**Hand-over after the customer visit: bench heat press for shirts and flat blanks**

The customer supplies home businesses and small print shops. Their users bond transfer film and sublimation prints to shirts, bags and tiles. They want a hand-worked electric heat press, with no compressed air. Volume is 20,000 a year. It is a middle-priced product, and price counts in every comparison.

What it must do:
- Press prints up to 340 x 260 mm, at up to 210 °C, for 15 s to a minute, with temperature and countdown shown.
- Put at least 3 kN on the work and stay shut by itself. The pull on the handle should not pass 200 N at any pressure the user may set.
- Take anything from one layer of cloth to a 25 mm tile, including work that is 2 mm thicker along one edge.
- Let the user lay out the work with both hands, without reaching under a hot face.
- Last 100,000 pressings. Most are shirts, well below full pressure.

Where it stands:
- On a kitchen table or workbench, indoors, among lint and loose thread.
- Within 450 mm width and 550 mm depth except while being loaded, and under a shelf at 700 mm, handle movement included.
- Steady on a 10° slope in every loading position.
- One person lifts it out of the box: 16 kg at most.

Electrical:
- An ordinary earthed 110 V, 15 A outlet, with a standard detachable mains cord.
- It must stay safe if the temperature control fails. Whatever the user grips must be holdable with a bare hand.

We have the usual appliance-trade resources: assembly and test lines, moulding, presswork, welding, machining, coating and plating in house or nearby, and regular suppliers of castings, forgings, extrusions, rubber, springs, glass, electronics and catalogue parts.

## Design

## What 3 kN means for the frame

Users will turn the pressure up past what they need, so I size the frame for 3.5 kN. The heated face is 380 x 300 mm, which leaves 20 mm round the largest print. The force acts at its centre, and the support must stand behind it. Half the cover's depth at its middle (157 mm), a 23.5 mm gap and half a 55 mm sleeve put the support 208 mm back. It therefore sees 3,500 x 0.208 = 728 N m.

## Getting the hot face out of the way

| Layout | At the brief's limits | Verdict |
|---|---|---|
| Clamshell, hinge 208 mm back | Set for cloth, a 25 mm tile tilts the face by 25/208, or 36 mm over its depth | Needs a rising hinge, and hands work under the hot face |
| Fixed head, table on a drawer | The 306 mm deep table must come right out | Slides must carry 3.5 kN without dipping |
| Head swinging on a column | Parallel at every height | Chosen; sweeps about 410 mm round the column |

The column is a 44.3 mm tube with a 34.95 mm bore. At the socket's mouth it carries 728,000/5,060 + 6 = 150 MPa, against 355 MPa yield. A 35 x 3 mm tube would reach about 340 MPa.

The column stands in a flanged socket bolted through a hat-shaped aluminium rail and the base. The rail closes the force loop at about 49 MPa (728,000 x 36.8/550,000), so the thin base need not carry the pressing force. Four box tubes at 56 mm pitch support the table on the rail.

## Closing by hand and staying closed

Getting 3 kN from 200 N needs 15:1. A rack lever gripped 197 mm from its pivot moves the hand 619 mm in half a turn, so it gives 41 mm of stroke. It also needs a catch for every pressing.

A toggle gains advantage just where the force rises, and locks itself. A 22 mm crank and 44 mm links give 43.9 mm of stroke. At the end the crank goes 2.6° past centre and the lever rests on the bracket. I estimate springs, pads and frame together at 287 N/mm. Full force then takes 12 mm of stroke and leaves 32 mm of air for swinging in.

The links pass the pivot when open, so they are bowed round it. Two wave washers add friction that keeps a touch from dropping the lever.

## One knob for thickness and pressure

The toggle's stroke is fixed, so pressure comes from the head's height. An M16 x 2 screw, captive in the arm, runs in a brass nut in the column's top. It gives 49 mm of travel. With 89 mm, the fully raised arm would hold only 50 mm of column, and its sleeve would reach about 300 MPa. It holds 90 mm and stays below 170 MPa (300 x 50/90 = 167). A needle bearing under the arm's roof lets the head swing without turning the screw. A nylon-tipped knob locks the sleeve.

## Pressing flat on a seam

The platen hangs on six guide screws with springs between two plates. Each spring is 3.2 mm wire, 17 mm outside, with 5.25 active coils: 81,500 x 3.2⁴/(8 x 13.8³ x 5.25) = 77 N/mm. With 1 mm of preload, six carry 3.5 kN after 6.6 mm of their 8 mm float. Sleeves then stop them at about 4.2 kN.

Work 2 mm thicker along the front edge tilts the platen by 2/300. That takes 4.3 N m and moves the centre of a 3 kN force by only 1.4 mm.

## Heat where it is wanted

Two 625 W tubes are cast into the platen: 1,250/110 = 11.4 A. The control range goes to 232 °C. Clamped-on heaters would depend on contact across a joint; casting in removes it. Ribs stiffen the 4.5 mm plate, and two deeper girders spread the force from the middle.

Two glass-fibre mats lie under the cover. A corner screw moves 218 x 22e-6 x 210 = 1.0 mm as the platen heats, so the cover is clamped at its middle and slides at its corners. A separate 260 °C cut-out breaks the heater current if control fails.

The controller hangs beside the sleeve, within the platen's width, and swings with the head. The heater cord therefore never twists round the column.

## Materials and processes at 20,000 a year

| Pieces | Material | Process and what it asks |
|---|---|---|
| Base; cover; table | Cold-forming S355, 1.9 mm; DC01, 0.76 mm; S235, 1.52 mm | Drawn, base and cover pierced, powder-coated; one thickness, generous radii |
| Table bearers | S235 box tube | Sawn, stitch-welded to the table |
| Rail; heat sink | 6061-T6; 6063-T6 | Extruded, sawn; constant section |
| Arm, bracket, socket | Ductile iron, for the bracket EN-GJS-700-2 | Sand-cast, machined; draft, stock on seats |
| Column; nut | S355 tube; brass | Turned, column also ground and chromed |
| Height screw, rivets | 23MnB4 | Cold-headed; screw thread rolled |
| Lever, links; plunger | C45 | Blanked, links bent and hardened; turned and milled |
| Upper, lower spring plates | S355; S235 | Blanked, upper one domed |
| Platen | A380 | Die-cast round the tubes, machined, PTFE-coated; draft, even walls |
| Knob, caps; controller housing | ABS; ABS V0 | Moulded; cored sections |
| Lever grip; bridge handles | PA6-GF30; bakelite | Moulded, grip over the lever |
| Controller chassis | S235, 1.52 mm | Blanked and bent |
| Pads; screw caps | Silicone, silicone sponge; silicone | Die-cut; moulded |

I buy the heating tubes, sensor, cut-out, solid-state relay, 5 V supply, mains inlet, 15 A breaker, switch, connectors, thrust bearing, lock knob and fasteners. The heating tubes are bent to order; the rest have standard ratings or holes.

## Order of assembly

1. Fit feet and rail to the base. Press the column into its socket and bolt it down.
2. Run the nut onto the height screw, add its stop washer, and screw the nut into the column. Add bearing, arm, collar, cap and knob.
3. Join plunger, spring plates and springs. Rivet plunger, lever and links into the bracket, then bolt it to the arm.
4. Wire the platen, close it with mats and cover, glue the caps over the corner screws, and screw it to the lower spring plate.
5. Fit the table and pads.
6. Wire and close the controller, hang it on the arm and plug in the heater. Test earth, insulation, temperature and timer.
7. Take off the table with its pads and the covered platen, and pack them apart, with a screwdriver and a fitting sheet.

## Check against the brief

| Target | Verdict |
|---|---|
| 340 x 260 mm print | Size met, 380 x 300 mm; evenness of heat and pressure to be tested, as I estimate that the platen bows 0.5 mm at 3.5 kN |
| 210 °C, timed | Range to 232 °C; heating and control to be tested |
| 3 kN, stays shut | Sized for 3.5 kN and 2.6° past centre; proof load to be tested |
| Pull 200 N at any setting | **Missed** above about 3.3 kN; gripped 197 mm from its pivot, the lever takes an estimated 216 N at 3.5 kN and about 170 N at 3 kN (216 x (3/3.5)^1.5), where 177 mm would take 240 and 190 N; it must have a limiter that yields at about 185 N, still to be worked out; both to be tested |
| Cloth to 25 mm | Met; full force needs the arm from about 5 to 30 mm above its lowest setting, and it has 49 mm |
| 2 mm thicker edge | Met by the float; print quality to be tested |
| Loading clear of the hot face | Met with the head swung to the back, where its cover stands 101 mm behind the table (2 x 208 - 162 - 153); a quarter turn still leaves it over a rear corner |
| 100,000 pressings | Springs estimated at a million at 2.5 kN, but **missed** at a constant 3.5 kN (50,000), which the limiter must rule out; mixed use to be tested |
| 450 x 550 mm, under 700 mm | Met: 396 wide, 540 deep and 608 high with the lever's sweep and the arm fully raised; the depth limit leaves 66 mm behind the inlet for the mains plug |
| 10° slope | Estimated 25° at the worst swing angle; to be tested |
| 16 kg | Met as packed: the whole press weighs about 20.2 kg, some 3 kg of it the iron arm, so table and pads (about 3.8 kg) and the covered platen (about 4.2 kg) are packed apart, and the heaviest lift is about 12.2 kg; two screws and a plug refit the platen, four wing nuts the table |
| 110 V, 15 A outlet | Met, 11.4 A |
| Safe on control failure, holdable grips | Cut-out, breaker and earths fitted; to be tested |
| Lint and loose thread | Not shown: mats and cover close the heater from above, but a gap of 6 mm or more round the platen's edge is open below; lint in it must be tested at the cut-out's 260 °C, and the gap sealed if it chars |
| Middle price | Not costed, and neither are the layouts I compared; both must be priced at 20,000 a year before release |

The weak spots are mine to watch:
- **Bracket:** I estimate 340 MPa in the corner of its slot at 3.5 kN. The arm's iron yields at 320 MPa, and the bowed links leave no room to thicken the bracket there, so it is cast in EN-GJS-700-2, which yields at 420 MPa. It must be tested for 100,000 pressings.
- **Base:** feet 40 mm further in would put about 190 MPa in it under weight and hand. Where they stand, the way from foot to rail bolt is longer and the load on the front pair smaller: 190 x 143/93 x 387/429 = 264 MPa. DC01 would yield at 200 MPa, S355 holds to 355 MPa. To be tested.
- **Stability:** a straight downward pull of 216 N turns the press about its front feet with 20 N m, against 36 N m from its weight. With every foot 40 mm further in, that pull would lift the rear ones. Nobody should lean on the swung-out head: when it stands at the back, about 80 N on its outer edge (198 x 103/251) still tips the press. 450 x 550 mm has little room left for feet further out, so a bench clamp must hold the press against a lean. The clamp, and the base where it grips, are still to be worked out.
- **Overload:** nothing but the user's arm prevents a setting above 3.5 kN, until the lever has its limiter. Hard work without the pads takes less pull for the same force, so there too the limiter must be shown to yield before 3.5 kN.
- **Hot surfaces:** the cover reaches about 85 °C and its corner screws about 160 °C. On the cover, only the handles are for touching. Silicone caps, glued to the cover, keep fingers off the screws; how hot the caps get is to be tested. Thicker insulation, still to be sized, must cool the cover.

## A hot press that can still tip

The model that follows has no limiter, no bench clamp and no thicker insulation. All three hold up its release.

design.py (build123d, millimetres) builds the pieces and their assembly, and ends with product, the parts list, where each made piece names the folder of its shop programs. Its other words: bodies: what moves as one, the first standing still; joins: how the copies of a body hold; joints: a tree, each at 0 in the pose drawn; after: joints that move first; holds_by: the pair that keeps a setting, or hand, or load; stops: copies that meet at the end of a range; loops: pins that close a linkage; couples: gears, screws, belts and cables; followers: pushed along until they touch; springs: their two ends; cables: drawn only; order: each copy with the way it comes from, and how far; show: about six seconds of the product at work; comes_out: pulls right out; limbs: a latch, tab or flap that bends as part of its piece; yearly: how many are made in a year; spec: the ratings, loads, sizes and flows of such a product; turn: leaves its place by turning. Part 1 of 3:

FILE: design.py
"""Swing-away heat press, 12 x 15 inch, 110 V 1250 W."""
from functools import cache
from math import asin, atan2, cos, degrees, radians, sin, tan

from build123d import *


FORCE = 3500  # newtons on the work, at any height of the arm

# Base, feet and rail
BASE_T, BASE_RIM, BASE_H, BASE_EDGE = 1.9, 8, 18, 10
BASE_W, BASE_FRONT, BASE_BACK, WAIST_R = 270, -108, 324, 100
FRONT_LOBE, FRONT_LOBE_R, REAR_LOBE, REAR_LOBE_R = (153, -86), 45, (138, 308), 29
CHANNELS = [(-72, 3), (0, 1.5), (72, 3)]  # x, depth
FEET = [(s * x, y) for x, y in ((168, -90), REAR_LOBE) for s in (-1, 1)]
FOOT_D, FOOT_ROOF = 32, 8
RAIL_W, RAIL_TOP_W, RAIL_H, RAIL_T, RAIL_FLOOR = 100, 168, 57.5, 3, 6
RAIL_FRONT, RAIL_BACK, RAIL_MITRE = -62, 270, 35
COLUMN_Y, BOLT_X = 208, 36
RAIL_BOLTS = [(s * BOLT_X, y) for y in (-35, 85) for s in (-1, 1)]
SOCKET_BOLTS = [(s * BOLT_X, t * BOLT_X) for t in (-1, 1) for s in (-1, 1)]
BASE_BOLTS = RAIL_BOLTS + [(x, COLUMN_Y + y) for x, y in SOCKET_BOLTS]
BASE_Z = BASE_RIM + BASE_H

# Table and pads
PAD_W, PAD_D, PAD_T, PAD_R = 380, 300, 8, 10
TABLE_T, TABLE_H, TABLE_EDGE, TABLE_MARGIN = 1.52, 13, 5, 3
BEARERS, BEARER_PITCH, BEARER_L, BEARER_W, BEARER_H, BEARER_WALL = 4, 56, 340, 25.4, 19.05, 1.2
STUD_X, STUD_L, STUD_HOLE = 74, 12, 8.5
BEARERS_Y = [(k - (BEARERS - 1) / 2) * BEARER_PITCH for k in range(BEARERS)]
STUDS = [(s * STUD_X, y) for y in (BEARERS_Y[0], BEARERS_Y[-1]) for s in (-1, 1)]
RAIL_Z = BASE_Z + RAIL_H
TABLE_Z = RAIL_Z + BEARER_H + TABLE_T

# Column and height screw
SOCKET_W, SOCKET_T, SOCKET_H, SOCKET_D, SOCKET_BORE = 90, 10, 62, 58, 44
COLUMN_D, COLUMN_BORE, COLUMN_L, TIGHT = 44.3, 34.95, 289, 0.04  # ground from 44.45 x 4.75 tube
GROOVE_Z, GROOVE_W, GROOVE_D = 20, 6.6, 41  # for the socket's set screws
NUT_D, NUT_PITCH, NUT_H, NUT_SINK, SPANNER_HOLES = 38, 1.5, 24, 8, [(-13.5, 0), (13.5, 0)]
SCREW_D, SCREW_PITCH, SCREW_BLANK, SCREW_NECK = 16, 2, 14.7, 3
RUN_OUT_D, RUN_OUT_H = 16.5, 4  # the nut's counterbore, which takes the screw's unthreaded neck
FLANGE_D, FLANGE_T, STEM_D, STEM_HOLE, SQUARE, SQUARE_L = 26, 5, 14.9, 15.5, 9.5, 12
BEARING_T, RACE_T = 4, 1
THRUST_T, COLLAR_D, COLLAR_H, END_PLAY, LIFT = 2.5, 24, 11, 0.8, 49
SOCKET_Z = BASE_Z + RAIL_FLOOR
COLUMN_Z = SOCKET_Z + COLUMN_L
NUT_Z = COLUMN_Z - NUT_SINK

# Swing arm, from the top of its hub
ARM_Z, ROOF, SLEEVE_D, SLEEVE_L, BORE = 345, 10, 55, 150, 44.4
HUB_W, HUB_H, HUB_NOSE, HUB_BACK, BEAM_W, PAD_Y, ARM_DRAFT = 68, 57, -56, 34, 27, 28, 2
LOCK_Z, LOCK_BOSS, LOCK_TIP, ARM_STOCK = -126, 38, 3, 3
HANGER_SCREWS, CAP_SCREWS = [(3, -16), (3, -42)], [(-21, 0), (21, 0)]
ARM_EARTH = (8, -40)
CAP_T, RING_D, RING_BORE, RING_H = 2.5, 70, 56, 8
KNOB_D, KNOB_H, KNOB_HUB, KNOB_HUB_H, KNOB_WALL, FLUTES, LID_D, LID_T = 66, 18, 25, 12, 2.5, 7, 50, 2
SCREW_Z = ARM_Z - ROOF - BEARING_T
DROP = SCREW_Z - FLANGE_T - NUT_Z
SCREW_L = FLANGE_T + LIFT + NUT_H
COLLAR_Z = ARM_Z + THRUST_T + END_PLAY
KNOB_Z = COLLAR_Z + COLLAR_H
STEM_L = KNOB_Z - SCREW_Z

# Toggle, from the lever's pivot
PIVOT_Z, CRANK, LINK, LEAN, LEVER_ANGLE = 369, 22, 44, 6, 32
LEVER_W, LEVER_T, TANG, TANG_HOLES = 16, 7.94, 123, (82, 106)
EAR_W, EAR_R, STOP_Y, SEAT_Y = 17.5, 7.5, 9, 22
WAVE_H, HEAD_PLAY = 1, 0.3  # a wave washer as fitted, and the air under the pivot's head
SLOT_W = LEVER_T + 2 * WAVE_H
PIVOT_SHOULDER, PIVOT_GRIP = HEAD_PLAY + (EAR_W + SLOT_W) / 2, HEAD_PLAY + EAR_W
GUIDE_TOP, GUIDE_L, GUIDE_D, GUIDE_BORE = -82, 30, 24, 16
MOUNT_W, MOUNT_H, MOUNT_Z, MOUNT_PITCH = 62, 58, -49, 42
MOUNT_BOLTS = [(s * MOUNT_PITCH / 2, MOUNT_Z + t * MOUNT_PITCH / 2) for t in (-1, 1) for s in (-1, 1)]
LINK_W, LINK_T, LINK_EYE, BOW_R, BOW_ANGLE, BOW_FLAT, LINK_X = 15, 3.42, 5, 5.2, 50, 3.5, 4.2
PIN_D, TAIL_D, PIN_PLAY, RIVET_HEAD, RIVET_HEAD_H, TAIL_HEAD, TAIL_HEAD_H = 7, 5.5, 0.1, 10, 2, 8, 1.8
PLUNGER_D, TONGUE_UP, TONGUE_DOWN = 15.875, 8, 13
SPIGOT, SPIGOT_R, SPIGOT_L = 11, 2, 4.2  # the square that keys the upper spring plate
GRIP_T, STEM_FROM, NECK, SHOULDER, GRIP_L, GRIP_W, GRIP_BAR, GRIP_WALL = 18, 64, 122, 141, 188, 108, 11, 2.8
ELBOW = (CRANK * sin(radians(LEAN)), CRANK * cos(radians(LEAN)))
LINK_TILT = degrees(asin(ELBOW[0] / LINK))
PIN_Z = PIVOT_Z + ELBOW[1] - LINK * cos(radians(LINK_TILT))
PAST_CENTRE = degrees(asin((STOP_Y - LEVER_W / 2) / CRANK))
THROW = LEAN + 180 + PAST_CENTRE
BOW_RISE = (2 * BOW_R + LINK_T) * (1 - cos(radians(BOW_ANGLE))) + BOW_FLAT * sin(radians(BOW_ANGLE))
BOW_RUN = (2 * BOW_R + LINK_T) * sin(radians(BOW_ANGLE)) + BOW_FLAT * cos(radians(BOW_ANGLE))
STROKE = PIN_Z - (PIVOT_Z - CRANK - LINK)
STOP_Z = (STOP_Y - LEVER_W / 2 / cos(radians(LEAN))) / tan(radians(LEAN))

# Platen and cover, from the heated face
FACE_Z, PLATE_T, RIB_H, RIB_T = 160, 4.5, 20, 3
RIBS_X, RIBS_Y = (-131, -43, 43, 131), (-45, 45)
TUBE_D, TUBE_Z, TUBE_R, TUBE_RISE, TUBE_TOP = 6.5, 6.5, 20, 9, 24
TUBE_PATH = [(16, 102), (16, -122), (62, -122), (62, 88), (108, 88), (108, -122), (154, -122), (154, 128), (22, 128)]
FORKS = [(x, y, 0) for x, _ in TUBE_PATH[:8:2] for y in (-98, -16, 66)] + [(x, TUBE_PATH[-1][1], 90) for x in (65, 122)]  # x, y, angle
GIRDER_T, GIRDER_X = 3.5, (70, 165)  # full height as far as the first, run out at the second
SPINE_H, CUTOUT_Y, CUTOUT_PITCH, SENSOR_Y, EARTH_Y = 13, 76, 24, 108, 132
CUTOUT_SCREWS = [(0, CUTOUT_Y + s * CUTOUT_PITCH / 2) for s in (-1, 1)]
COVER_W, COVER_D, COVER_H, COVER_T, COVER_TOP, COVER_EDGE = 396, 314, 31, 0.76, 37, 6
CORNER_STEP, CORNER_X, CORNER_R = 5, 130, 22
BEADS, BEAD_R, BEAD_H = [((168, 149), (114, 60)), ((144, 147), (93, 62))], 9, 2  # outer end, knee
BUMP_W, BUMP_D, BUMP_Y, BUMP_H, BUSH, BUSH_HOLE = 78, 54, 118, 8, (-20, 112), 12.7
COVER_SCREWS = [(s * 175, t * 130) for t in (-1, 1) for s in (-1, 1)]
STEP_D, STEP_H, GROWTH = 5.5, 1, 1.2  # the cover screws' shoulder, and how far it may wander as the platen heats
FIXING = [(-31, 0), (31, 0)]
POSTS = [(x, y) for x in RIBS_X[1:3] for y in RIBS_Y]
HANDLE_X, HANDLE_L, HANDLE_W, HANDLE_H, HANDLE_BAR, HANDLE_LEG, HANDLE_FLOOR, HANDLE_PITCH = 151, 140, 31, 44, 13, 19, 8, 122
HANDLE_SCREWS = [(s * HANDLE_X, t * HANDLE_PITCH / 2) for s in (-1, 1) for t in (-1, 1)]
BACKING_W, BACKING_L, BACKING_T, COVER_EARTH = 48, 170, 1.9, (0, COVER_D / 2, -12)
BOSS_H = COVER_TOP - COVER_T
BLANKET_T = (BOSS_H - BACKING_T - RIB_H) / 2  # each 8 mm mat as it is squeezed
COVER_Z = FACE_Z + COVER_TOP

# Spring mount
DISC_D, DISC_T, LOWER_D, LOWER_T, UPPER_T, SPRING_CIRCLE, SPRINGS = 158, 1.9, 142, 4.76, 4.76, 53, 6
LOBE_R, DOME_H, ACCESS_D = 13, 6.5, 11
RECESS_D, RECESS_H, LOCK_WASHER_T = 10, 2, 1.2  # the seats of the heater's screws
SPRING_D, SPRING_WIRE, SPRING_COILS, SPRING_FREE, SPRING_L, FLOAT = 17, 3.2, 5.25, 34, 33, 8  # their ends are ground; the six bear FORCE before the float ends
GUIDE_PIN, GUIDE_HEAD, GUIDE_HEAD_H, GUIDE_THREAD, GUIDE_HOLE = 7, 14, 3, 5, 7.8
GUIDE_BLANK, GUIDE_TIP, SPACER_D, SPACER_WALL = 4.48, -5.5, 9.525, 2.1
SPRING_AT = [(SPRING_CIRCLE * cos(a), SPRING_CIRCLE * sin(a)) for a in (radians(30 + k * 360 / SPRINGS) for k in range(SPRINGS))]
UPPER_HOLES = [(SPRING_AT, GUIDE_HOLE), (FIXING, ACCESS_D)]
LOWER_Z = COVER_Z + DISC_T
SPRING_Z = LOWER_Z + LOWER_T
UPPER_Z = SPRING_Z + SPRING_L
PLUNGER_Z = UPPER_Z + DOME_H + UPPER_T
PLUNGER_L = PIN_Z - PLUNGER_Z

# Controller, from the middle of its lower front edge
BOX_W, BOX_D, BOX_H, KNEE, SLOPE, HANGER_T = 110, 99, 127, 42, 35, 4.76
BOX_AT = (HUB_W / 2 + HANGER_T + BOX_W / 2, 181, 231)
BOX_WALL, SIDE_WALL, SIDE_DRAFT, BOX_R, BOX_BLEND, BOX_EDGE = 2.5, 3, 0.6, 18, 12, 5
WINDOW_AT, WINDOW_W, WINDOW_H, WINDOW_T = (-14.5, 50), 67, 85, 0.5
DISPLAYS, DISPLAY_W, DISPLAY_H = [(-14.5, 69.5), (-14.5, 39)], 37.6, 19
LAMPS = [(-14.5 + k * 17, 21) for k in (-1, 0, 1)]
KEYS, KEY_W, KEY_H = [(33, 24.5 + k * 19.5) for k in range(4)], 20, 12.5
BOARD_AT, BOARD_W, BOARD_H, BOARD_T, BOARD_DEPTH, KEY_SEAT = (0, 53), 100, 97, 1.6, 8, 5.5
BOARD_SCREWS = [(s * 45, BOARD_AT[1] + t * 44) for t in (-1, 1) for s in (-1, 1)]
HEADERS = [(-30, 10), (-12, 10), (6, 10)]  # sensor, relay, 5 V
OUTLET_AT, OUTLET_HOLE, ROCKER_AT, ROCKER_HOLE, BREAKER_AT = (-29, 20), 16.5, (61, 30), (28.2, 22.2), (83, 61)
FLOOR_SCREWS, BACK_SCREWS = [(19, 8), (58, 8)], [(89.5, 24), (89.5, 97)]
CHASSIS_T, CHASSIS_W, CHASSIS_FLOOR, CHASSIS_R, CHASSIS_LIP = 1.52, 103.6, 1, 15.5, 10
TAB_W, TAB_L, TAB_HOLE, TAB_PILOT, RELIEF = 11, 13, 7, 2.8, 4
RELAY_AT, RELAY_PITCH, INLET_AT, INLET_HOLE = (-20, 76), 47.6, (-22, 30), (27.4, 19.8)  # on the back
SUPPLY_AT, SUPPLY_PITCH, EARTH_AT, BOND_AT, CLINCH_HOLE = (-15, 39), 48, (6, 64), (26, 20), 5.4  # on the floor
SINK_X, SINK_L, SINK_H, SINK_BASE, FINS, FIN_PITCH, FIN_ROOT, FIN_TIP = -10, 62, 32, 5, 8, 10, 2.6, 1.8
PANEL = Plane((0, 0, KNEE), (1, 0, 0), (0, -cos(radians(SLOPE)), sin(radians(SLOPE))))
CHASSIS_BACK = BOX_D - BOX_WALL
RELAY_SCREWS = [(RELAY_AT[0], RELAY_AT[1] + s * RELAY_PITCH / 2) for s in (-1, 1)]
SUPPLY_SCREWS = [(SUPPLY_AT[0] + s * SUPPLY_PITCH / 2, SUPPLY_AT[1]) for s in (-1, 1)]
SINK_SCREWS = [(x - SINK_X, z - RELAY_AT[1]) for x, z in RELAY_SCREWS]
HUNG_SCREWS = BACK_SCREWS + FLOOR_SCREWS[1:]
LUG_T, TOOTHED_T, NUT_M4 = 0.8, 0.5, 3.2
HANGER_BOX = [(BOX_AT[1] - COLUMN_Y + y, BOX_AT[2] - ARM_Z + z) for y, z in HUNG_SCREWS]

UP = (Align.CENTER, Align.CENTER, Align.MIN)
DOWN = (Align.CENTER, Align.CENTER, Align.MAX)


def bore(places, d, depth, z=0):
    """Plain holes that go down from the level z."""
    with BuildPart() as holes:
        with Locations(*[(*p[:2], z) for p in places]):
            Cylinder(d / 2, depth, align=DOWN)
    return holes.part


def turned(*outline):
    """A round piece from its (r, z) outline."""
    with BuildPart() as piece:
        with BuildSketch(Plane.XZ):
            add(rounded(*outline))
        revolve(axis=Axis.Z)
    return piece.part


def drafted(outline, width, draft, edge=0):
    """A (y, z) outline, drawn out to both sides of the parting x = 0."""
    with BuildPart() as piece:
        add(outline)
        extrude(amount=width / 2, taper=draft)
        if edge:
            fillet(piece.faces().sort_by(Axis.Z)[-1].edges(), edge)
        mirror(about=Plane.XY)
    return Plane.YZ * piece.part


def rounded(*corners):
    """A closed outline through (x, y) or (x, y, radius) corners."""
    with BuildSketch() as outline:
        Polygon(*[c[:2] for c in corners], align=None)
        for x, y, r in (c for c in corners if len(c) == 3):
            fillet(outline.vertices().sort_by_distance((x, y, 0))[0], r)
    return outline.sketch


def tray(outline, height, edge, inset):
    """The outside of a drawn tray whose top is z = 0, or its inside."""
    with BuildPart() as form:
        with BuildSketch(Plane.XY.offset(-height)):
            add(outline)
            if inset:
                offset(amount=-inset)
        extrude(amount=height - inset)
        fillet(form.faces().sort_by(Axis.Z)[-1].edges(), edge - inset)
    return form.part


# ---------------------------------------------------------------- frame and table

def base_outline():
    with BuildSketch() as plan:
        with Locations((0, (BASE_FRONT + BASE_BACK) / 2)):
            Rectangle(BASE_W, BASE_BACK - BASE_FRONT)
        for (x, y), r in ((FRONT_LOBE, FRONT_LOBE_R), (REAR_LOBE, REAR_LOBE_R)):
            with Locations((x, y), (-x, y)):
                Circle(r)
        fillet([v for v in plan.vertices() if abs(abs(v.X) - BASE_W / 2) < 0.01], WAIST_R)
        fillet([v for v in plan.vertices() if round(v.Y, 2) in (BASE_FRONT, BASE_BACK) and abs(v.X) < BASE_W / 2], 20)
    return plan.sketch


def base_form(inset, height=BASE_H):
    with BuildPart() as form:
        add(tray(base_outline(), height, BASE_EDGE, inset))
        with BuildSketch(Plane.XZ):
            for x, depth in CHANNELS:
                with Locations((x, 20 - depth)):
                    Circle(20 + inset)
        extrude(amount=2 * BASE_BACK, both=True, mode=Mode.SUBTRACT)
    return form.part


def make_base():
    with BuildPart() as base:
        add(base_form(0))
        add(base_form(BASE_T), mode=Mode.SUBTRACT)
        add(bore(BASE_BOLTS, 9, 5), mode=Mode.SUBTRACT)
        add(bore(FEET, 5.5, 5), mode=Mode.SUBTRACT)
    return base.part


def make_foot():
    height = BASE_Z - BASE_T
    return turned((9, 0), (FOOT_D / 2 - 2, 0), (FOOT_D / 2, height), (2.75, height), (2.75, height - FOOT_ROOF), (8, height - FOOT_ROOF))


def rail_section():
    """Both table rails and their foot are one hat-shaped profile."""
    x, top, t = RAIL_W / 2, RAIL_TOP_W / 2, RAIL_T
    half = [(x, 0, 2), (x, RAIL_H - t, 2), (top, RAIL_H - t, 1), (top, RAIL_H, 1), (x - t, RAIL_H, 2), (x - t, RAIL_FLOOR, 1.5)]
    return half + [(-a, b, r) for a, b, r in half[::-1]]


def make_rail():
    with BuildPart() as rail:
        with BuildSketch(Plane.XZ.offset(-RAIL_BACK)):
            add(rounded(*rail_section()))
        extrude(amount=RAIL_BACK - RAIL_FRONT + RAIL_H)
        split(bisect_by=Plane((0, RAIL_FRONT, 0), z_dir=(0, cos(radians(RAIL_MITRE)), sin(radians(RAIL_MITRE)))))
        add(bore(BASE_BOLTS, 9, RAIL_FLOOR, RAIL_FLOOR), mode=Mode.SUBTRACT)
        add(bore(STUDS, STUD_HOLE, RAIL_T, RAIL_H), mode=Mode.SUBTRACT)
    return rail.part


def make_bearer():  # stitch-welded under the table, so close together that a tile doesn't dish it
    with BuildPart() as bearer:
        with BuildSketch(Plane.YZ):
            RectangleRounded(BEARER_W, BEARER_H, 2 * BEARER_WALL)
            RectangleRounded(BEARER_W - 2 * BEARER_WALL, BEARER_H - 2 * BEARER_WALL, BEARER_WALL, mode=Mode.SUBTRACT)
        extrude(amount=BEARER_L / 2, both=True)
    return bearer.part


def pad_outline(margin=0):
    with BuildSketch() as plan:
        RectangleRounded(PAD_W + 2 * margin, PAD_D + 2 * margin, PAD_R + margin)
    return plan.sketch


def table_form(inset, height=TABLE_H):
    return tray(pad_outline(TABLE_MARGIN), height, TABLE_EDGE, inset)


def make_table():
    with BuildPart() as table:
        add(table_form(0))
        add(table_form(TABLE_T), mode=Mode.SUBTRACT)
    return table.part


def make_pad():
    with BuildPart() as pad:
        add(pad_outline())
        extrude(amount=PAD_T)
    return pad.part


# ---------------------------------------------------------------- column and height screw

def socket_casting(stock=0):
    with BuildPart() as casting:
        with BuildSketch(Plane.XY.offset(-stock)):
            RectangleRounded(SOCKET_W, SOCKET_W, 9)
        extrude(amount=SOCKET_T + stock, taper=2)
        with Locations((0, 0, SOCKET_T)):
            Cone(SOCKET_D / 2, SOCKET_D / 2 - 1.5, SOCKET_H - SOCKET_T, align=UP)
        fillet(casting.faces().filter_by(Plane.XY).sort_by(Axis.Z)[1].inner_wires()[0].edges(), 4)
    return casting.part


def make_socket():
    with BuildPart() as socket:
        add(socket_casting())
        Hole(SOCKET_BORE / 2)
        add(bore(SOCKET_BOLTS, 9, SOCKET_T, SOCKET_T), mode=Mode.SUBTRACT)
        with Locations(Plane.XZ.shift_origin((0, 0, GROOVE_Z))):
            Hole(3)
    return socket.part

def make_column():
    """Pressed in until it is flush with the socket's flange. Set screws enter the groove, however it is turned."""
    r, inside, seat, floor = COLUMN_D / 2, COLUMN_BORE / 2, (SOCKET_BORE + TIGHT) / 2, COLUMN_L - NUT_SINK - NUT_H
    with BuildPart() as column:
        add(turned((inside, 0), (seat - 1, 0), (seat, 2), (seat, SOCKET_H + 1), (r, SOCKET_H + 2), (r, COLUMN_L - 1), (r - 1, COLUMN_L),
                   (NUT_D / 2, COLUMN_L), (NUT_D / 2, floor), (inside, floor)))
        add(Pos(0, 0, GROOVE_Z - GROOVE_W / 2) * ring(GROOVE_D, COLUMN_D, GROOVE_W), mode=Mode.SUBTRACT)
    return column.part


def make_column_nut():  # M16 x 2 inside, M38 x 1.5 outside; a pin spanner seats it in the column, with thread locker
    with BuildPart() as nut:
        Cylinder(NUT_D / 2, NUT_H)
        chamfer(nut.edges().filter_by(GeomType.CIRCLE), 1)
        Hole(SCREW_D / 2)
        add(bore([(0, 0)], RUN_OUT_D, RUN_OUT_H, NUT_H / 2), mode=Mode.SUBTRACT)
        add(bore(SPANNER_HOLES, 4, 5, NUT_H / 2), mode=Mode.SUBTRACT)
    return nut.part


def make_height_screw():
    r, neck, flange, stem, below = SCREW_D / 2, SCREW_BLANK / 2, FLANGE_D / 2, STEM_D / 2, -FLANGE_T - SCREW_NECK
    with BuildPart() as screw:
        add(turned((0, -SCREW_L), (r, -SCREW_L), (r, below), (neck, below), (neck, -FLANGE_T), (flange - 0.5, -FLANGE_T), (flange, 0.5 - FLANGE_T),
                   (flange, -0.5), (flange - 0.5, 0), (stem, 0), (stem, STEM_L), (0, STEM_L)))
        with Locations((0, 0, STEM_L)):
            Box(SQUARE, SQUARE, SQUARE_L, align=UP)
        add(bore([(0, 0)], 5, 11, STEM_L + SQUARE_L), mode=Mode.SUBTRACT)
        add(bore([(0, 0)], 8, 17, 17 - SCREW_L), mode=Mode.SUBTRACT)
        with Locations(Plane.XZ.shift_origin((0, 0, STEM_L - COLLAR_H / 2))):
            Hole(2.5)
    return screw.part

def make_collar():
    with BuildPart() as collar:
        Cylinder(COLLAR_D / 2, COLLAR_H)
        chamfer(collar.edges().filter_by(GeomType.CIRCLE), 0.5)
        Hole(STEM_HOLE / 2)
        with Locations(Plane.XZ):
            Hole(2.5)
    return collar.part


def knob_room():  # the hollow under the cap, with the cap's seat
    top, floor, seat = KNOB_HUB_H + KNOB_H, KNOB_HUB_H + KNOB_WALL, LID_D / 2
    return turned((0, floor), (seat - 2.3, floor), (seat - 2, top - LID_T), (seat + 0.2, top - LID_T), (seat + 0.3, top), (0, top))


def knob_outline():
    with BuildSketch() as plan:
        Circle(KNOB_D / 2)
        with PolarLocations(KNOB_D / 2 + 3.5, FLUTES, 180 / FLUTES):
            Circle(7, mode=Mode.SUBTRACT)
        fillet(plan.vertices(), 2.5)
    return plan.sketch


def knob_cores():  # the square for the screw, and slots that thin hub and rim from below
    with BuildPart() as cores:
        with BuildSketch(Plane.XY.offset(KNOB_HUB_H)):
            Circle(KNOB_D / 2 - 2.6)
            with PolarLocations(KNOB_D / 2 + 3.5, FLUTES, 180 / FLUTES):
                Circle(9.2, mode=Mode.SUBTRACT)
        extrude(amount=KNOB_H - 4, taper=1.2)
        Cone(LID_D / 2 - 0.8, LID_D / 2 + 0.1, KNOB_HUB_H + KNOB_H, align=UP, mode=Mode.SUBTRACT)
        with BuildSketch():
            Rectangle(SQUARE + 0.5, SQUARE + 0.5)
        extrude(amount=SQUARE_L, taper=0.6)
        with BuildSketch():
            with PolarLocations(8.6, 4):
                SlotOverall(7, 2.4, rotation=90)
        extrude(amount=KNOB_HUB_H, taper=1)
    return cores.part


def make_knob():
    top = KNOB_HUB_H + KNOB_H
    with BuildPart() as knob:
        for z, size in ((KNOB_HUB_H, 1), (top + 1, 0.985)):
            with BuildSketch(Plane.XY.offset(z)):
                add(knob_outline().scale(size))
        loft(ruled=True)
        add(turned((0, 0), (KNOB_D / 2 + 1, 0), (KNOB_D / 2 + 1, top, 7), (0, top)), mode=Mode.INTERSECT)
        Cone(KNOB_HUB / 2 - 0.3, KNOB_HUB / 2, KNOB_HUB_H, align=UP)
        add(knob_room(), mode=Mode.SUBTRACT)
        add(knob_cores(), mode=Mode.SUBTRACT)
        Hole(2.75)
    return knob.part


def make_knob_cap():
    r = LID_D / 2
    return turned((0, LID_T), (r - 0.6, LID_T), (r, LID_T - 0.6), (r, 0), (r - 2.2, 0), (r - 2.35, -6), (r - 3.7, -6), (r - 4, 0), (0, 0))


# ---------------------------------------------------------------- swing arm

def hub_outline():
    x = HUB_W / 2
    with BuildSketch() as plan:
        with BuildLine():
            ThreePointArc((0, HUB_NOSE), (x - 9, HUB_NOSE + 19), (x, -10))
            Polyline((x, -10), (x, HUB_BACK - 2), (0, HUB_BACK))
            mirror(about=Plane.YZ)
        make_face()
        fillet(plan.vertices().group_by(Axis.Y)[-2], 16)
    return plan.sketch


def arm_casting():
    """With stock on the hub's top, the sleeve's mouth and the pad."""
    face, pad, foot = PAD_Y - COLUMN_Y, PIVOT_Z + MOUNT_Z - ARM_Z, -SLEEVE_L - ARM_STOCK
    with BuildPart() as arm:
        with BuildSketch(Plane.XY.offset(ARM_STOCK + 1)):
            add(hub_outline())
        extrude(amount=-HUB_H - ARM_STOCK - 2)
        add(drafted(rounded((-70, ARM_STOCK), (-70, -34), (-18, -HUB_H - 1, 30), (45, -HUB_H - 1), (45, ARM_STOCK)), HUB_W + 2, ARM_DRAFT), mode=Mode.INTERSECT)
        with BuildPart():
            Cylinder(SLEEVE_D / 2, 1 - foot, align=DOWN)
            add(drafted(rounded((-35, -ROOF), (-35, foot), (35, foot), (35, -ROOF)), HUB_W, ARM_DRAFT), mode=Mode.INTERSECT)
        beam = rounded((face + 6, -0.5), (face + 6, -40), (face + 20, -26, 20), (-78, -31, 45), (-35, -46), (-35, -0.5))
        add(drafted(beam, BEAM_W, ARM_DRAFT, 3))
        low, high = pad - MOUNT_H / 2 - 1, pad + MOUNT_H / 2
        add(drafted(rounded((face - ARM_STOCK, low), (face + 13, low, 4), (face + 13, high, 4), (face - ARM_STOCK, high)), MOUNT_W + 2, ARM_DRAFT, 1.5))
        add(drafted(rounded((20, LOCK_Z - 10), (LOCK_BOSS, LOCK_Z - 10, 3), (LOCK_BOSS, LOCK_Z + 10, 3), (20, LOCK_Z + 10)), 20, ARM_DRAFT, 2))
    return arm.part


def make_arm():
    with BuildPart() as arm:
        add(arm_casting())
        split(bisect_by=Plane((0, PAD_Y - COLUMN_Y, 0), z_dir=(0, 1, 0)))
        split(bisect_by=Plane.XY.offset(-SLEEVE_L))
        Box(2 * HUB_W, 2 * HUB_W, 2 * ARM_STOCK, align=UP, mode=Mode.SUBTRACT)
        add(bore([(0, 0)], BORE, SLEEVE_L, -ROOF), mode=Mode.SUBTRACT)
        add(bore([(0, 0)], STEM_HOLE, ROOF), mode=Mode.SUBTRACT)
        add(bore(CAP_SCREWS, 3, 7), mode=Mode.SUBTRACT)
        with Locations(Plane.XZ.offset(COLUMN_Y - PAD_Y)), Locations(*[(x, PIVOT_Z + z - ARM_Z) for x, z in MOUNT_BOLTS]):
            Hole(4, 14)
        with Locations(Plane.YZ.offset(HUB_W / 2)), Locations(*HANGER_SCREWS):
            Hole(2.5, 8.5)
        with Locations(Plane((-HUB_W / 2, *ARM_EARTH), z_dir=(-1, 0, 0))):
            Hole(2, 8.5)
        with Locations(Plane((0, LOCK_BOSS, LOCK_Z), z_dir=(0, 1, 0))):
            Hole(4, LOCK_BOSS)
    return arm.part


def cap_groove():  # the ring is cored from below
    middle = (RING_D + RING_BORE) / 4 - 0.8
    return turned((middle - 1.1, 0), (middle + 1.1, 0), (middle + 0.8, RING_H - 2.2), (middle - 0.8, RING_H - 2.2))


def make_arm_cap():
    x = RING_D / 2 + 2
    with BuildPart() as cap:
        add(rounded((0, HUB_NOSE - 19, 19), (x, -28, 55), (x, x - 1, 24), (-x, x - 1, 24), (-x, -28, 55)))
        extrude(amount=CAP_T + 1, taper=2)
        fillet(cap.edges().group_by(Axis.Z)[-1], 2.5)
        add(turned((20, CAP_T), (RING_D / 2 - 0.5, CAP_T), (RING_D / 2 - 1.2, RING_H, 1.5), (20, RING_H)))
        add(turned((0, CAP_T), (RING_BORE / 2 - 0.4, CAP_T), (RING_BORE / 2, RING_H), (0, RING_H)), mode=Mode.SUBTRACT)
        with BuildSketch(Plane.XY.offset(RING_H)):
            with PolarLocations(RING_D / 2, 10):
                Rectangle(4, 5)
        extrude(amount=CAP_T + 1.5 - RING_H, taper=3, mode=Mode.SUBTRACT)
        add(cap_groove(), mode=Mode.SUBTRACT)
        Hole(15)
        add(bore(CAP_SCREWS, 3.4, CAP_T, CAP_T), mode=Mode.SUBTRACT)
    return cap.part


# ---------------------------------------------------------------- toggle

def bracket_flange():
    x, z = MOUNT_W / 2, MOUNT_H / 2
    with BuildPart() as flange:
        with BuildSketch(Plane.XZ.offset(-SEAT_Y + 2)):
            with Locations((0, MOUNT_Z)):
                add(rounded((0, -z - 0.4), (x, 0.4 - z, 5), (x, z - 0.4, 5), (0, z + 0.4), (-x, z - 0.4, 5), (-x, 0.4 - z, 5)))
        extrude(amount=-12)
        add(drafted(rounded((SEAT_Y - 1.5, 0), (SEAT_Y - 1.5, -100), (PAD_Y + 2, -100), (PAD_Y + 2, 0)), MOUNT_W + 2, 1.2), mode=Mode.INTERSECT)
    return flange.part


def bracket_casting():
    low, high, foot = MOUNT_Z - MOUNT_H / 2, MOUNT_Z + MOUNT_H / 2, GUIDE_TOP - GUIDE_L
    with BuildPart() as casting:
        ear = rounded((-EAR_R, -EAR_R, EAR_R - 0.1), (10.5, -EAR_R - 0.5, 8), (10.5, low), (24, low), (25, 0, 14),
                      (STOP_Y + 1.5, STOP_Z), (STOP_Y - 1, STOP_Z), (-EAR_R, EAR_R - 1, EAR_R - 1.5))
        add(drafted(ear, EAR_W, 1.5, 2.5))
        add(drafted(rounded((10.5, low + 4), (10.5, GUIDE_TOP - 2), (4, GUIDE_TOP - 2), (4, foot + 2), (11, foot + 2), (24, low + 4)), 10, 1.5))
        add(drafted(rounded((STOP_Y - 1.5, -CRANK - 6), (14, -CRANK - 6), (14, 5 - CRANK), (STOP_Y - 1.5, 5 - CRANK)), 7, 1.5))
        add(bracket_flange())
        with BuildSketch(Plane.XZ):
            with BuildLine():
                barrel = ThreePointArc((GUIDE_D / 2 - 1.2, foot + 0.3), (GUIDE_D / 2, foot + GUIDE_L / 2), (GUIDE_D / 2 - 0.8, GUIDE_TOP - 0.3))
                Polyline(barrel @ 1, (0, GUIDE_TOP), (0, foot), barrel @ 0)
            make_face()
        revolve(axis=Axis.Z)
    return casting.part


def make_bracket():
    with BuildPart() as bracket:
        add(bracket_casting())
        split(bisect_by=Plane((0, PAD_Y, 0), z_dir=(0, -1, 0)))
        with Locations((0, STOP_Y, -10)):
            Box(SLOT_W, 20, 44, align=(Align.CENTER, Align.MAX, Align.CENTER), mode=Mode.SUBTRACT)
        add(bore([(0, 0)], GUIDE_BORE, GUIDE_L + 2, GUIDE_TOP + 1), mode=Mode.SUBTRACT)
        with Locations(Plane.YZ.offset(EAR_W / 2)):
            CounterBoreHole((TAIL_D + PIN_PLAY) / 2, (PIN_D + PIN_PLAY) / 2, EAR_W / 2)
        with Locations(Plane.XZ.offset(2 - SEAT_Y)), Locations(*MOUNT_BOLTS):
            CounterBoreHole(4.5, 9, 2, 12)
    return bracket.part


def along_lever(distance):
    return ELBOW[0] + distance * cos(radians(LEVER_ANGLE)), ELBOW[1] + distance * sin(radians(LEVER_ANGLE))


def make_lever():
    with BuildPart() as lever:
        with BuildSketch(Plane.XY.offset(-LEVER_T / 2)) as flat:
            for a, b in (((0, 0), ELBOW), (ELBOW, along_lever(TANG - LEVER_W / 2))):
                with BuildLine(mode=Mode.PRIVATE) as middle:
                    Line(a, b)
                SlotArc(middle.line.edge(), LEVER_W)
            fillet(flat.vertices().sort_by_distance((LEVER_W / 2 + 2, ELBOW[1] - 5, 0))[0], 4)
            with Locations(*map(along_lever, TANG_HOLES)):  # they key the grip
                Circle(2.5, mode=Mode.SUBTRACT)
            with Locations((0, 0), ELBOW):
                Circle((PIN_D + PIN_PLAY) / 2, mode=Mode.SUBTRACT)
        extrude(amount=LEVER_T)
    return lever.part


LEVER_AT = Plane.YZ.location
GRIP_AT = Pos(0, *ELBOW) * Rot(LEVER_ANGLE, 0, 0)


def grip_outline(inset, radius):
    """The loop's five sides, moved in by inset."""
    x = GRIP_W / 2
    with BuildSketch() as plan:
        Polygon((0, NECK), (x, SHOULDER), (x - 2, GRIP_L), (2 - x, GRIP_L), (-x, SHOULDER), align=None)
        if inset:
            offset(amount=-inset, kind=Kind.INTERSECTION)
        fillet(plan.vertices(), radius)
    return plan.sketch


def hand_opening(wall):
    """The room for the hand with its ridges between the fingers, grown by wall."""
    ridge = GRIP_L - GRIP_BAR - 6
    with BuildSketch() as hand:
        add(grip_outline(GRIP_BAR - 0.3 - wall, 3))
        with Locations((0, ridge + 1.2 * wall)), GridLocations(21.5, 0, 3, 1):
            Polygon((0, 0), (6, 7), (-6, 7), align=None, mode=Mode.SUBTRACT)
        if not wall:
            fillet([v for v in hand.vertices() if abs(v.X) < 30 and v.Y > ridge + 5], 11)
            fillet([v for v in hand.vertices() if abs(v.Y - ridge) < 0.01], 1.2)
    return hand.sketch


def grip_channel():  # the loop is cored from its back, by round holes where it is twisted
    slope, under = (SHOULDER - NECK) / (GRIP_W / 2), -GRIP_T / 2 - 3
    with BuildPart() as channel:
        with BuildSketch(Plane.XY.offset(under)):
            add(grip_outline(GRIP_WALL, 3))
            split(bisect_by=Plane((0, SHOULDER + 7, 0), z_dir=(0, 1, 0)))
        extrude(amount=GRIP_T + 3 - GRIP_WALL, taper=1)
        with BuildSketch(Plane.XY.offset(GRIP_T / 2)):
            add(hand_opening(GRIP_WALL))
        extrude(amount=-GRIP_T - 3, taper=1, mode=Mode.SUBTRACT)
        with Locations(*[(x, NECK + 5.2 + slope * abs(x), under) for x in range(-48, 49, 8)]):
            Cone(2.7, 2.4, GRIP_T + 3 - GRIP_WALL, align=UP)
    return channel.part


def make_grip():
    with BuildPart() as grip:
        add(grip_outline(0, 4))
        extrude(amount=GRIP_T / 2, taper=1.5)
        fillet(grip.faces().sort_by(Axis.Z)[-1].edges(), 2)
        with BuildSketch(Plane.XY.offset(GRIP_T / 2)):
            add(hand_opening(0))
        extrude(amount=-GRIP_T / 2, taper=1.5, mode=Mode.SUBTRACT)
        mirror(about=Plane.XY)
        for y, w, h in ((STEM_FROM, 16, 22), ((STEM_FROM + NECK) / 2, 18, 23), (NECK + 5, 17, 21)):
            with BuildSketch(Plane.XZ.offset(-y)):
                Ellipse(w / 2, h / 2)
        loft()
        add(grip_channel(), mode=Mode.SUBTRACT)
        add(GRIP_AT.inverse() * LEVER_AT * make_lever(), mode=Mode.SUBTRACT)
    return grip.part


def make_link():
    """Bowed to pass the bracket's ear. Its eyes lie on z = 0; the wide one takes the rivet's shoulder."""
    middle = BOW_R + LINK_T / 2
    with BuildPart() as link:
        with BuildSketch(Plane.YZ):
            with BuildLine() as path:
                eye = Line((LINK / 2 + LINK_W, LINK_T / 2), (LINK / 2 - LINK_EYE, LINK_T / 2))
                rise = JernArc(eye @ 1, eye % 1, middle, -BOW_ANGLE)
                flat = PolarLine(rise @ 1, BOW_FLAT, direction=rise % 1)
                crown = JernArc(flat @ 1, flat % 1, middle, BOW_ANGLE)
                Line(crown @ 1, (0, (crown @ 1).Y))
                mirror(about=Plane.YZ)
            trace(line_width=LINK_T)
        extrude(amount=LINK_W, both=True)
        with BuildSketch():
            SlotCenterToCenter(LINK, LINK_W, rotation=90)
        extrude(amount=LINK_W, mode=Mode.INTERSECT)
        for y, d in ((LINK / 2, PIN_D), (-LINK / 2, TAIL_D)):
            with Locations((0, y)):
                Hole((d + PIN_PLAY) / 2)
    return link.part


def rivet(shoulder, grip):
    """Its tail is spun over against the piece that lies on the shoulder, so the journal keeps its play."""
    r, h, tail, head = RIVET_HEAD / 2, RIVET_HEAD_H, TAIL_D / 2, TAIL_HEAD / 2
    return turned((0, h), (r - 1.5, h), (r, h - 1), (r, 0), (PIN_D / 2, 0), (PIN_D / 2, -shoulder), (tail, -shoulder), (tail, -grip), (head, -grip),
                  (head, 1 - grip - TAIL_HEAD_H), (head - 1, -grip - TAIL_HEAD_H), (0, -grip - TAIL_HEAD_H))


def make_link_rivet():
    return rivet(LINK_T + 2 * LINK_X, 2 * (LINK_T + LINK_X))


def make_pivot_rivet():
    return rivet(PIVOT_SHOULDER, PIVOT_GRIP)


def make_plunger():
    r, top = PLUNGER_D / 2, PLUNGER_L + TONGUE_UP
    with BuildPart() as plunger:
        add(turned((0, 0), (r, 0), (r, top - 2), (r - 2, top), (0, top)))
        with BuildSketch():
            RectangleRounded(SPIGOT, SPIGOT, SPIGOT_R)
        extrude(amount=-SPIGOT_L)
        with Locations((0, 0, PLUNGER_L - TONGUE_DOWN)), GridLocations(LEVER_T + 10, 0, 2, 1):
            Box(10, 20, 30, align=UP, mode=Mode.SUBTRACT)
        with Locations(Plane.YZ.shift_origin((0, 0, PLUNGER_L))):
            Hole((PIN_D + PIN_PLAY) / 2)
        add(bore([(0, 0)], 8, 17, 17 - SPIGOT_L), mode=Mode.SUBTRACT)
    return plunger.part


# ---------------------------------------------------------------- spring mount

def upper_outline():
    with BuildSketch() as plan:
        Circle(SPRING_CIRCLE + 2)
        with Locations(*SPRING_AT):
            Circle(LOBE_R)
        fillet(plan.vertices(), 18)
    return plan.sketch


def upper_dome():
    """The domed sheet before it is trimmed."""
    with BuildPart() as dome:
        with BuildSketch(Plane.XZ):
            with BuildLine() as section:
                Polyline((0, DOME_H + UPPER_T / 2), (24, DOME_H + UPPER_T / 2), (42, UPPER_T / 2), (90, UPPER_T / 2))
                fillet(section.vertices().sort_by(Axis.X)[1], 60)
                fillet(section.vertices().sort_by(Axis.X)[-2], 15)
            trace(line_width=UPPER_T)
        revolve(axis=Axis.Z)
    return dome.part


def spigot_hole():
    with BuildSketch() as square:
        RectangleRounded(SPIGOT + 0.1, SPIGOT + 0.1, SPIGOT_R)
    return square.sketch


def make_upper_plate():
    with BuildPart() as plate:
        add(upper_dome())
        add(upper_outline())
        extrude(amount=20, mode=Mode.INTERSECT)
        extrude(spigot_hole(), 20, mode=Mode.SUBTRACT)
        for places, d in UPPER_HOLES:
            add(bore(places, d, 20, 20), mode=Mode.SUBTRACT)
    return plate.part


def make_lower_plate():
    with BuildPart() as plate:
        with BuildSketch() as flat:
            Circle(LOWER_D / 2)
            with PolarLocations(LOWER_D / 2 + 6, SPRINGS, 30):
                Circle(12, mode=Mode.SUBTRACT)
            fillet(flat.vertices(), 6)
            Circle(10, mode=Mode.SUBTRACT)
            with GridLocations(120, 0, 2, 1):
                SlotOverall(22, 5.5, rotation=90, mode=Mode.SUBTRACT)
            for x, y in FIXING:  # keyholes: the heater slides out once its screws are backed out of their recesses
                with Locations((x, y - 6)):
                    SlotCenterToCenter(12, 5.5, rotation=90, mode=Mode.SUBTRACT)
                with Locations((x, y - 12)):
                    Circle(5.5, mode=Mode.SUBTRACT)
            with Locations(*SPRING_AT):
                Circle(GUIDE_THREAD / 2, mode=Mode.SUBTRACT)
        extrude(amount=LOWER_T)
        add(bore(FIXING, RECESS_D, RECESS_H, LOWER_T), mode=Mode.SUBTRACT)
    return plate.part


def make_disc():
    with BuildPart() as disc:
        Cylinder(DISC_D / 2, DISC_T, align=UP)
        add(bore(FIXING, 5.5, DISC_T, DISC_T), mode=Mode.SUBTRACT)
        add(bore(SPRING_AT, 6.6, DISC_T, DISC_T), mode=Mode.SUBTRACT)  # room for the guide screws' tips
    return disc.part


def make_guide_screw():
    """The upper plate slides on its shoulder, which clamps the stop sleeve to the lower plate."""
    r, blank, seat, shank, head = GUIDE_THREAD / 2, GUIDE_BLANK / 2, SPRING_L - FLOAT, SPRING_L + UPPER_T, GUIDE_HEAD / 2
    with BuildPart() as screw:
        add(turned((0, GUIDE_TIP), (r, GUIDE_TIP), (r, 3), (blank, 3), (blank, seat), (GUIDE_PIN / 2, seat), (GUIDE_PIN / 2, shank), (head, shank),
                   (head, shank + GUIDE_HEAD_H - 1), (head - 1.5, shank + GUIDE_HEAD_H), (0, shank + GUIDE_HEAD_H)))
        with BuildSketch(Plane.XY.offset(shank + GUIDE_HEAD_H)):
            RegularPolygon(2, 6, major_radius=False)
        extrude(amount=-2.5, mode=Mode.SUBTRACT)
    return screw.part


def ring(inside, outside, height):
    return turned((inside / 2, 0), (outside / 2, 0), (outside / 2, height), (inside / 2, height))


def make_spring():
    return ring(SPRING_D - 2 * SPRING_WIRE, SPRING_D, SPRING_L)


def make_spacer():  # it ends the springs' travel
    return ring(SPACER_D - 2 * SPACER_WALL, SPACER_D, SPRING_L - FLOAT)


# ---------------------------------------------------------------- heated platen

@cache
def make_heating_tube(side):
    points = [(side * x, y, TUBE_Z) for x, y in TUBE_PATH]
    ends = [(*p[:2], TUBE_TOP) for p in (points[0], points[-1])]
    with BuildPart() as tube:
        with BuildLine() as path:
            FilletPolyline(ends[0], *points, ends[1], radius=[TUBE_RISE, *[TUBE_R] * (len(points) - 2), TUBE_RISE])
        with BuildSketch(Plane(ends[0])):
            Circle(TUBE_D / 2)
        sweep(path=path.wire())
        with Locations(*ends):
            Cylinder(1.5, 5, align=UP)
    return tube.part

def tube_ridge():
    """The metal over the right-hand tube, with a tower at each end."""
    with BuildPart() as ridge:
        with BuildLine() as path:
            FilletPolyline(*[(x, y, 2) for x, y in TUBE_PATH], radius=TUBE_R)
        with BuildSketch(Plane((*TUBE_PATH[0], 2), (1, 0, 0), (0, -1, 0))):
            add(rounded((-7, 0), (7, 0), (5, 10, 3), (-5, 10, 3)))
        sweep(path=path.wire())
        with BuildSketch(Plane.XY.offset(1)):
            for (x, y), (dx, dy) in ((TUBE_PATH[0], (0, -1)), (TUBE_PATH[-1], (1, 0))):
                with Locations((x + 3 * dx, y + 3 * dy)):
                    SlotCenterToCenter(6, 15, rotation=90 * dy)
        extrude(amount=16, taper=5)
        with BuildSketch(Plane.XY.offset(TUBE_Z)):  # the tube lies in forks of the die, and the shot, entering along the face, presses it into them
            with Locations(*[Location((x, y), angle) for x, y, angle in FORKS]):
                Rectangle(16, 4)
        extrude(amount=7, taper=-5, mode=Mode.SUBTRACT)
    return ridge.part


def girder():
    """A cross rib, deepened through the lower mat: it carries the force from the posts out to the sides."""
    (full, end), top = GIRDER_X, RIB_H + BLANKET_T
    with BuildPart() as rib:
        with BuildSketch(Plane.XY.offset(top)):
            Rectangle(2 * end, GIRDER_T)
        extrude(amount=2 - top, taper=-2.5)
        with BuildSketch(Plane.XZ):
            Polygon((-end - 5, 0), (end + 5, 0), (end + 5, RIB_H - 1), (full, top), (-full, top), (-end - 5, RIB_H - 1), align=None)
        extrude(amount=10, both=True, mode=Mode.INTERSECT)
    return rib.part

def platen_casting():
    xs, ys = (-PAD_W / 2 + 2, *RIBS_X, PAD_W / 2 - 2), (-PAD_D / 2 + 2, *RIBS_Y, PAD_D / 2 - 2)
    with BuildPart() as platen:
        add(pad_outline())
        extrude(amount=RIB_H, taper=1.5)
        with BuildPart(mode=Mode.SUBTRACT) as pockets:
            with BuildSketch(Plane.XY.offset(RIB_H)):
                for x0, x1 in zip(xs, xs[1:]):
                    for y0, y1 in zip(ys, ys[1:]):
                        with Locations(((x0 + x1) / 2, (y0 + y1) / 2)):
                            RectangleRounded(x1 - x0 - RIB_T, y1 - y0 - RIB_T, 3)
            extrude(amount=PLATE_T - RIB_H, taper=3)
            fillet(pockets.edges().group_by(Axis.Z)[0], 1.5)
        add([tube_ridge(), tube_ridge().mirror(Plane.YZ), *[Pos(0, y) * girder() for y in RIBS_Y]])
        for places, d, top in ((COVER_SCREWS + FIXING, 9, BOSS_H), (POSTS, 7, BOSS_H), (CUTOUT_SCREWS + [(0, y) for y in (CUTOUT_Y, SENSOR_Y, EARTH_Y)], 8, SPINE_H)):
            with Locations(*[(x, y, 3) for x, y in places]):
                Cone(d / 2 + (top - 3) * tan(radians(1)), d / 2, top - 3, align=UP)
    return platen.part


PLATEN_TAPS = [(COVER_SCREWS, 4, 11, BOSS_H), (FIXING, 5, 15, BOSS_H), (CUTOUT_SCREWS + [(0, SENSOR_Y)], 3, 6.5, SPINE_H), ([(0, EARTH_Y)], 4, 8.5, SPINE_H)]


def make_platen():
    with BuildPart() as platen:
        add(platen_casting())
        add([make_heating_tube(1), make_heating_tube(-1)], mode=Mode.SUBTRACT)
        for places, d, depth, z in PLATEN_TAPS:
            add(bore(places, d, depth, z), mode=Mode.SUBTRACT)
    return platen.part


def make_blanket(slotted):
    with BuildPart() as blanket:
        with BuildSketch():
            add(pad_outline(2))
            for places, d in ((COVER_SCREWS + HANDLE_SCREWS, 12), (FIXING, 12), (POSTS, 10)):
                with Locations(*places):
                    Circle(d / 2, mode=Mode.SUBTRACT)
            with Locations((0, 110)):
                RectangleRounded(80, 102, 8, mode=Mode.SUBTRACT)
            if slotted:
                with Locations(*[(0, y) for y in RIBS_Y]):
                    SlotCenterToCenter(2 * GIRDER_X[1], GIRDER_T + 2, mode=Mode.SUBTRACT)
        extrude(amount=BLANKET_T)
    return blanket.part


def cover_outline():
    x, y, step = COVER_W / 2, COVER_D / 2, CORNER_STEP
    quarter = [(CORNER_X - step, y, 9), (CORNER_X + step / 2, y + step, 9), (x, y + step, CORNER_R)]
    half = quarter + [(a, -b, r) for a, b, r in quarter[::-1]]
    return rounded(*(half + [(-a, -b, r) for a, b, r in half])[::-1])


def bead(end, knee, inset):
    """A stiffening rib from the front corner past the disc to the rear corner."""
    z = BEAD_H - BEAD_R
    points = [(end[0], -end[1], z), (knee[0], -knee[1], z), (*knee, z), (*end, z)]
    with BuildPart() as rib:
        with BuildLine() as path:
            FilletPolyline(*points, radius=50)
        with BuildSketch(Plane(points[0], z_dir=Vector(points[1]) - Vector(points[0]))):
            Circle(BEAD_R - inset)
        sweep(path=path.wire())
        for point, before in ((points[0], points[1]), (points[3], points[2])):
            with Locations(Plane(point, (0, 0, -1), Vector(point) - Vector(before))):
                Cone(BEAD_R - inset, 3 - inset, 9, align=UP)
        with Locations((0, 0, -inset - 0.5)):
            Box(COVER_W, COVER_W, 10, align=UP, mode=Mode.INTERSECT)
    return rib.part


def cover_form(inset, height=COVER_H):
    with BuildPart() as form:
        add(tray(cover_outline(), height, COVER_EDGE, inset))
        with BuildSketch(Plane.XY.offset(-inset)):
            with Locations((0, BUMP_Y)):
                RectangleRounded(BUMP_W - 1.04 * inset, BUMP_D - 1.04 * inset, 16 - 0.52 * inset)
        extrude(amount=BUMP_H, taper=35)
        fillet(form.faces().sort_by(Axis.Z)[-1].edges(), 5 - inset)
        fillet([e for e in form.edges() if abs(e.center().Z + inset) < 0.01 and abs(e.center().X) < BUMP_W / 2 + 1 and 0 < e.center().Y < COVER_D / 2 - 8], 3 + inset)
        for end, knee in BEADS:
            rib = bead(end, knee, inset)
            add([rib, rib.mirror(Plane.YZ)])
    return form.part


COVER_HOLES = [(HANDLE_SCREWS, 5.5), (FIXING, 5.5), ([(*BUSH, BUMP_H)], BUSH_HOLE)]


def cover_slots():  # they point at the middle, where the cover is clamped
    with BuildSketch() as slots:
        with Locations(*[Location((x, y), degrees(atan2(y, x))) for x, y in COVER_SCREWS]):
            SlotCenterToCenter(2 * GROWTH, STEP_D + 0.5)
    return slots.sketch


def make_cover():
    with BuildPart() as cover:
        add(cover_form(0))
        add(cover_form(COVER_T), mode=Mode.SUBTRACT)
        extrude(cover_slots(), -COVER_T, mode=Mode.SUBTRACT)
        for places, d in COVER_HOLES:
            add(bore(places, d, 20, 15), mode=Mode.SUBTRACT)
        with Locations(Plane(COVER_EARTH, z_dir=(0, 1, 0))):
            Hole(2.25, 2)
    return cover.part


def make_screw_cap():  # glued to the cover, with room inside for the hot screw's head to wander
    inside = 5.3 + GROWTH
    return turned((0, 3.4), (inside, 3.4), (inside, 0), (9, 0), (9, 6, 2), (0, 6))


def make_backing():  # it spreads a handle's load over the thin cover
    with BuildPart() as backing:
        with BuildSketch():
            RectangleRounded(BACKING_W, BACKING_L, 14)
            with GridLocations(0, HANDLE_PITCH, 1, 2):
                Circle(2.75, mode=Mode.SUBTRACT)
        extrude(amount=BACKING_T)
    return backing.part


def handle_arch():
    """The room for the hand, with four finger scallops."""
    y, z = HANDLE_L / 2 - HANDLE_LEG, HANDLE_H - HANDLE_BAR
    with BuildPart() as arch:
        with BuildSketch(Plane.YZ):
            add(rounded((-y, 0), (y, 0), (y - 1, z - 1.5, 12), (1 - y, z - 1.5, 12)))
            with Locations((0, z - 19.5)), GridLocations(17, 0, 4, 1):
                Circle(20)
            add(rounded((-y, 0), (y, 0), (y - 1, z + 2, 12), (1 - y, z + 2, 12)), mode=Mode.INTERSECT)
        extrude(amount=HANDLE_W, both=True)
    return arch.part


def handle_section():
    x = HANDLE_W / 2
    return rounded((-x, 0), (x, 0), (x - 2.5, HANDLE_H + 1), (2.5 - x, HANDLE_H + 1))


def make_handle():
    x, y = HANDLE_W / 2, HANDLE_L / 2
    with BuildPart() as handle:
        with BuildSketch(Plane.YZ):
            add(rounded((-y, 0), (y, 0), (y - 2, HANDLE_H, 22), (2 - y, HANDLE_H, 22)))
        extrude(amount=x, both=True)
        with BuildSketch(Plane.XZ):
            add(handle_section())
        extrude(amount=y, both=True, mode=Mode.INTERSECT)
        fillet([e for e in handle.edges() if e.center().Z > 1 and abs(e.center().X) > 5], 3)
        add(handle_arch(), mode=Mode.SUBTRACT)
        with BuildSketch(Plane.XY.offset(HANDLE_H)):
            with GridLocations(0, 2 * y, 1, 2):
                RectangleRounded(19, 2 * HANDLE_LEG - 3, 4)
        extrude(amount=HANDLE_FLOOR - HANDLE_H, taper=1.5, mode=Mode.SUBTRACT)
        with GridLocations(0, HANDLE_PITCH, 1, 2):
            Cone(2.75, 2.95, HANDLE_FLOOR, align=UP, mode=Mode.SUBTRACT)
    return handle.part


# ---------------------------------------------------------------- controller

def box_outline(inset=0, extra=0):
    """The side view: sloped face, flat top, round back corners."""
    knee, top = KNEE - inset * tan(radians(SLOPE / 2)), BOX_H - inset
    crest = inset + (top - knee) * tan(radians(SLOPE))
    back, r = BOX_D - inset + extra, BOX_R - inset
    return rounded((inset, -extra), (back, -extra, r), (back, top, r), (crest, top, BOX_BLEND - inset), (inset, knee, BOX_BLEND - inset))


def inside_x(y, z):
    """Where the drafted inner face of a side wall lies."""
    return BOX_W / 2 - SIDE_WALL - PANEL.to_local_coords(Vector(0, y, z)).Z * tan(radians(SIDE_DRAFT))
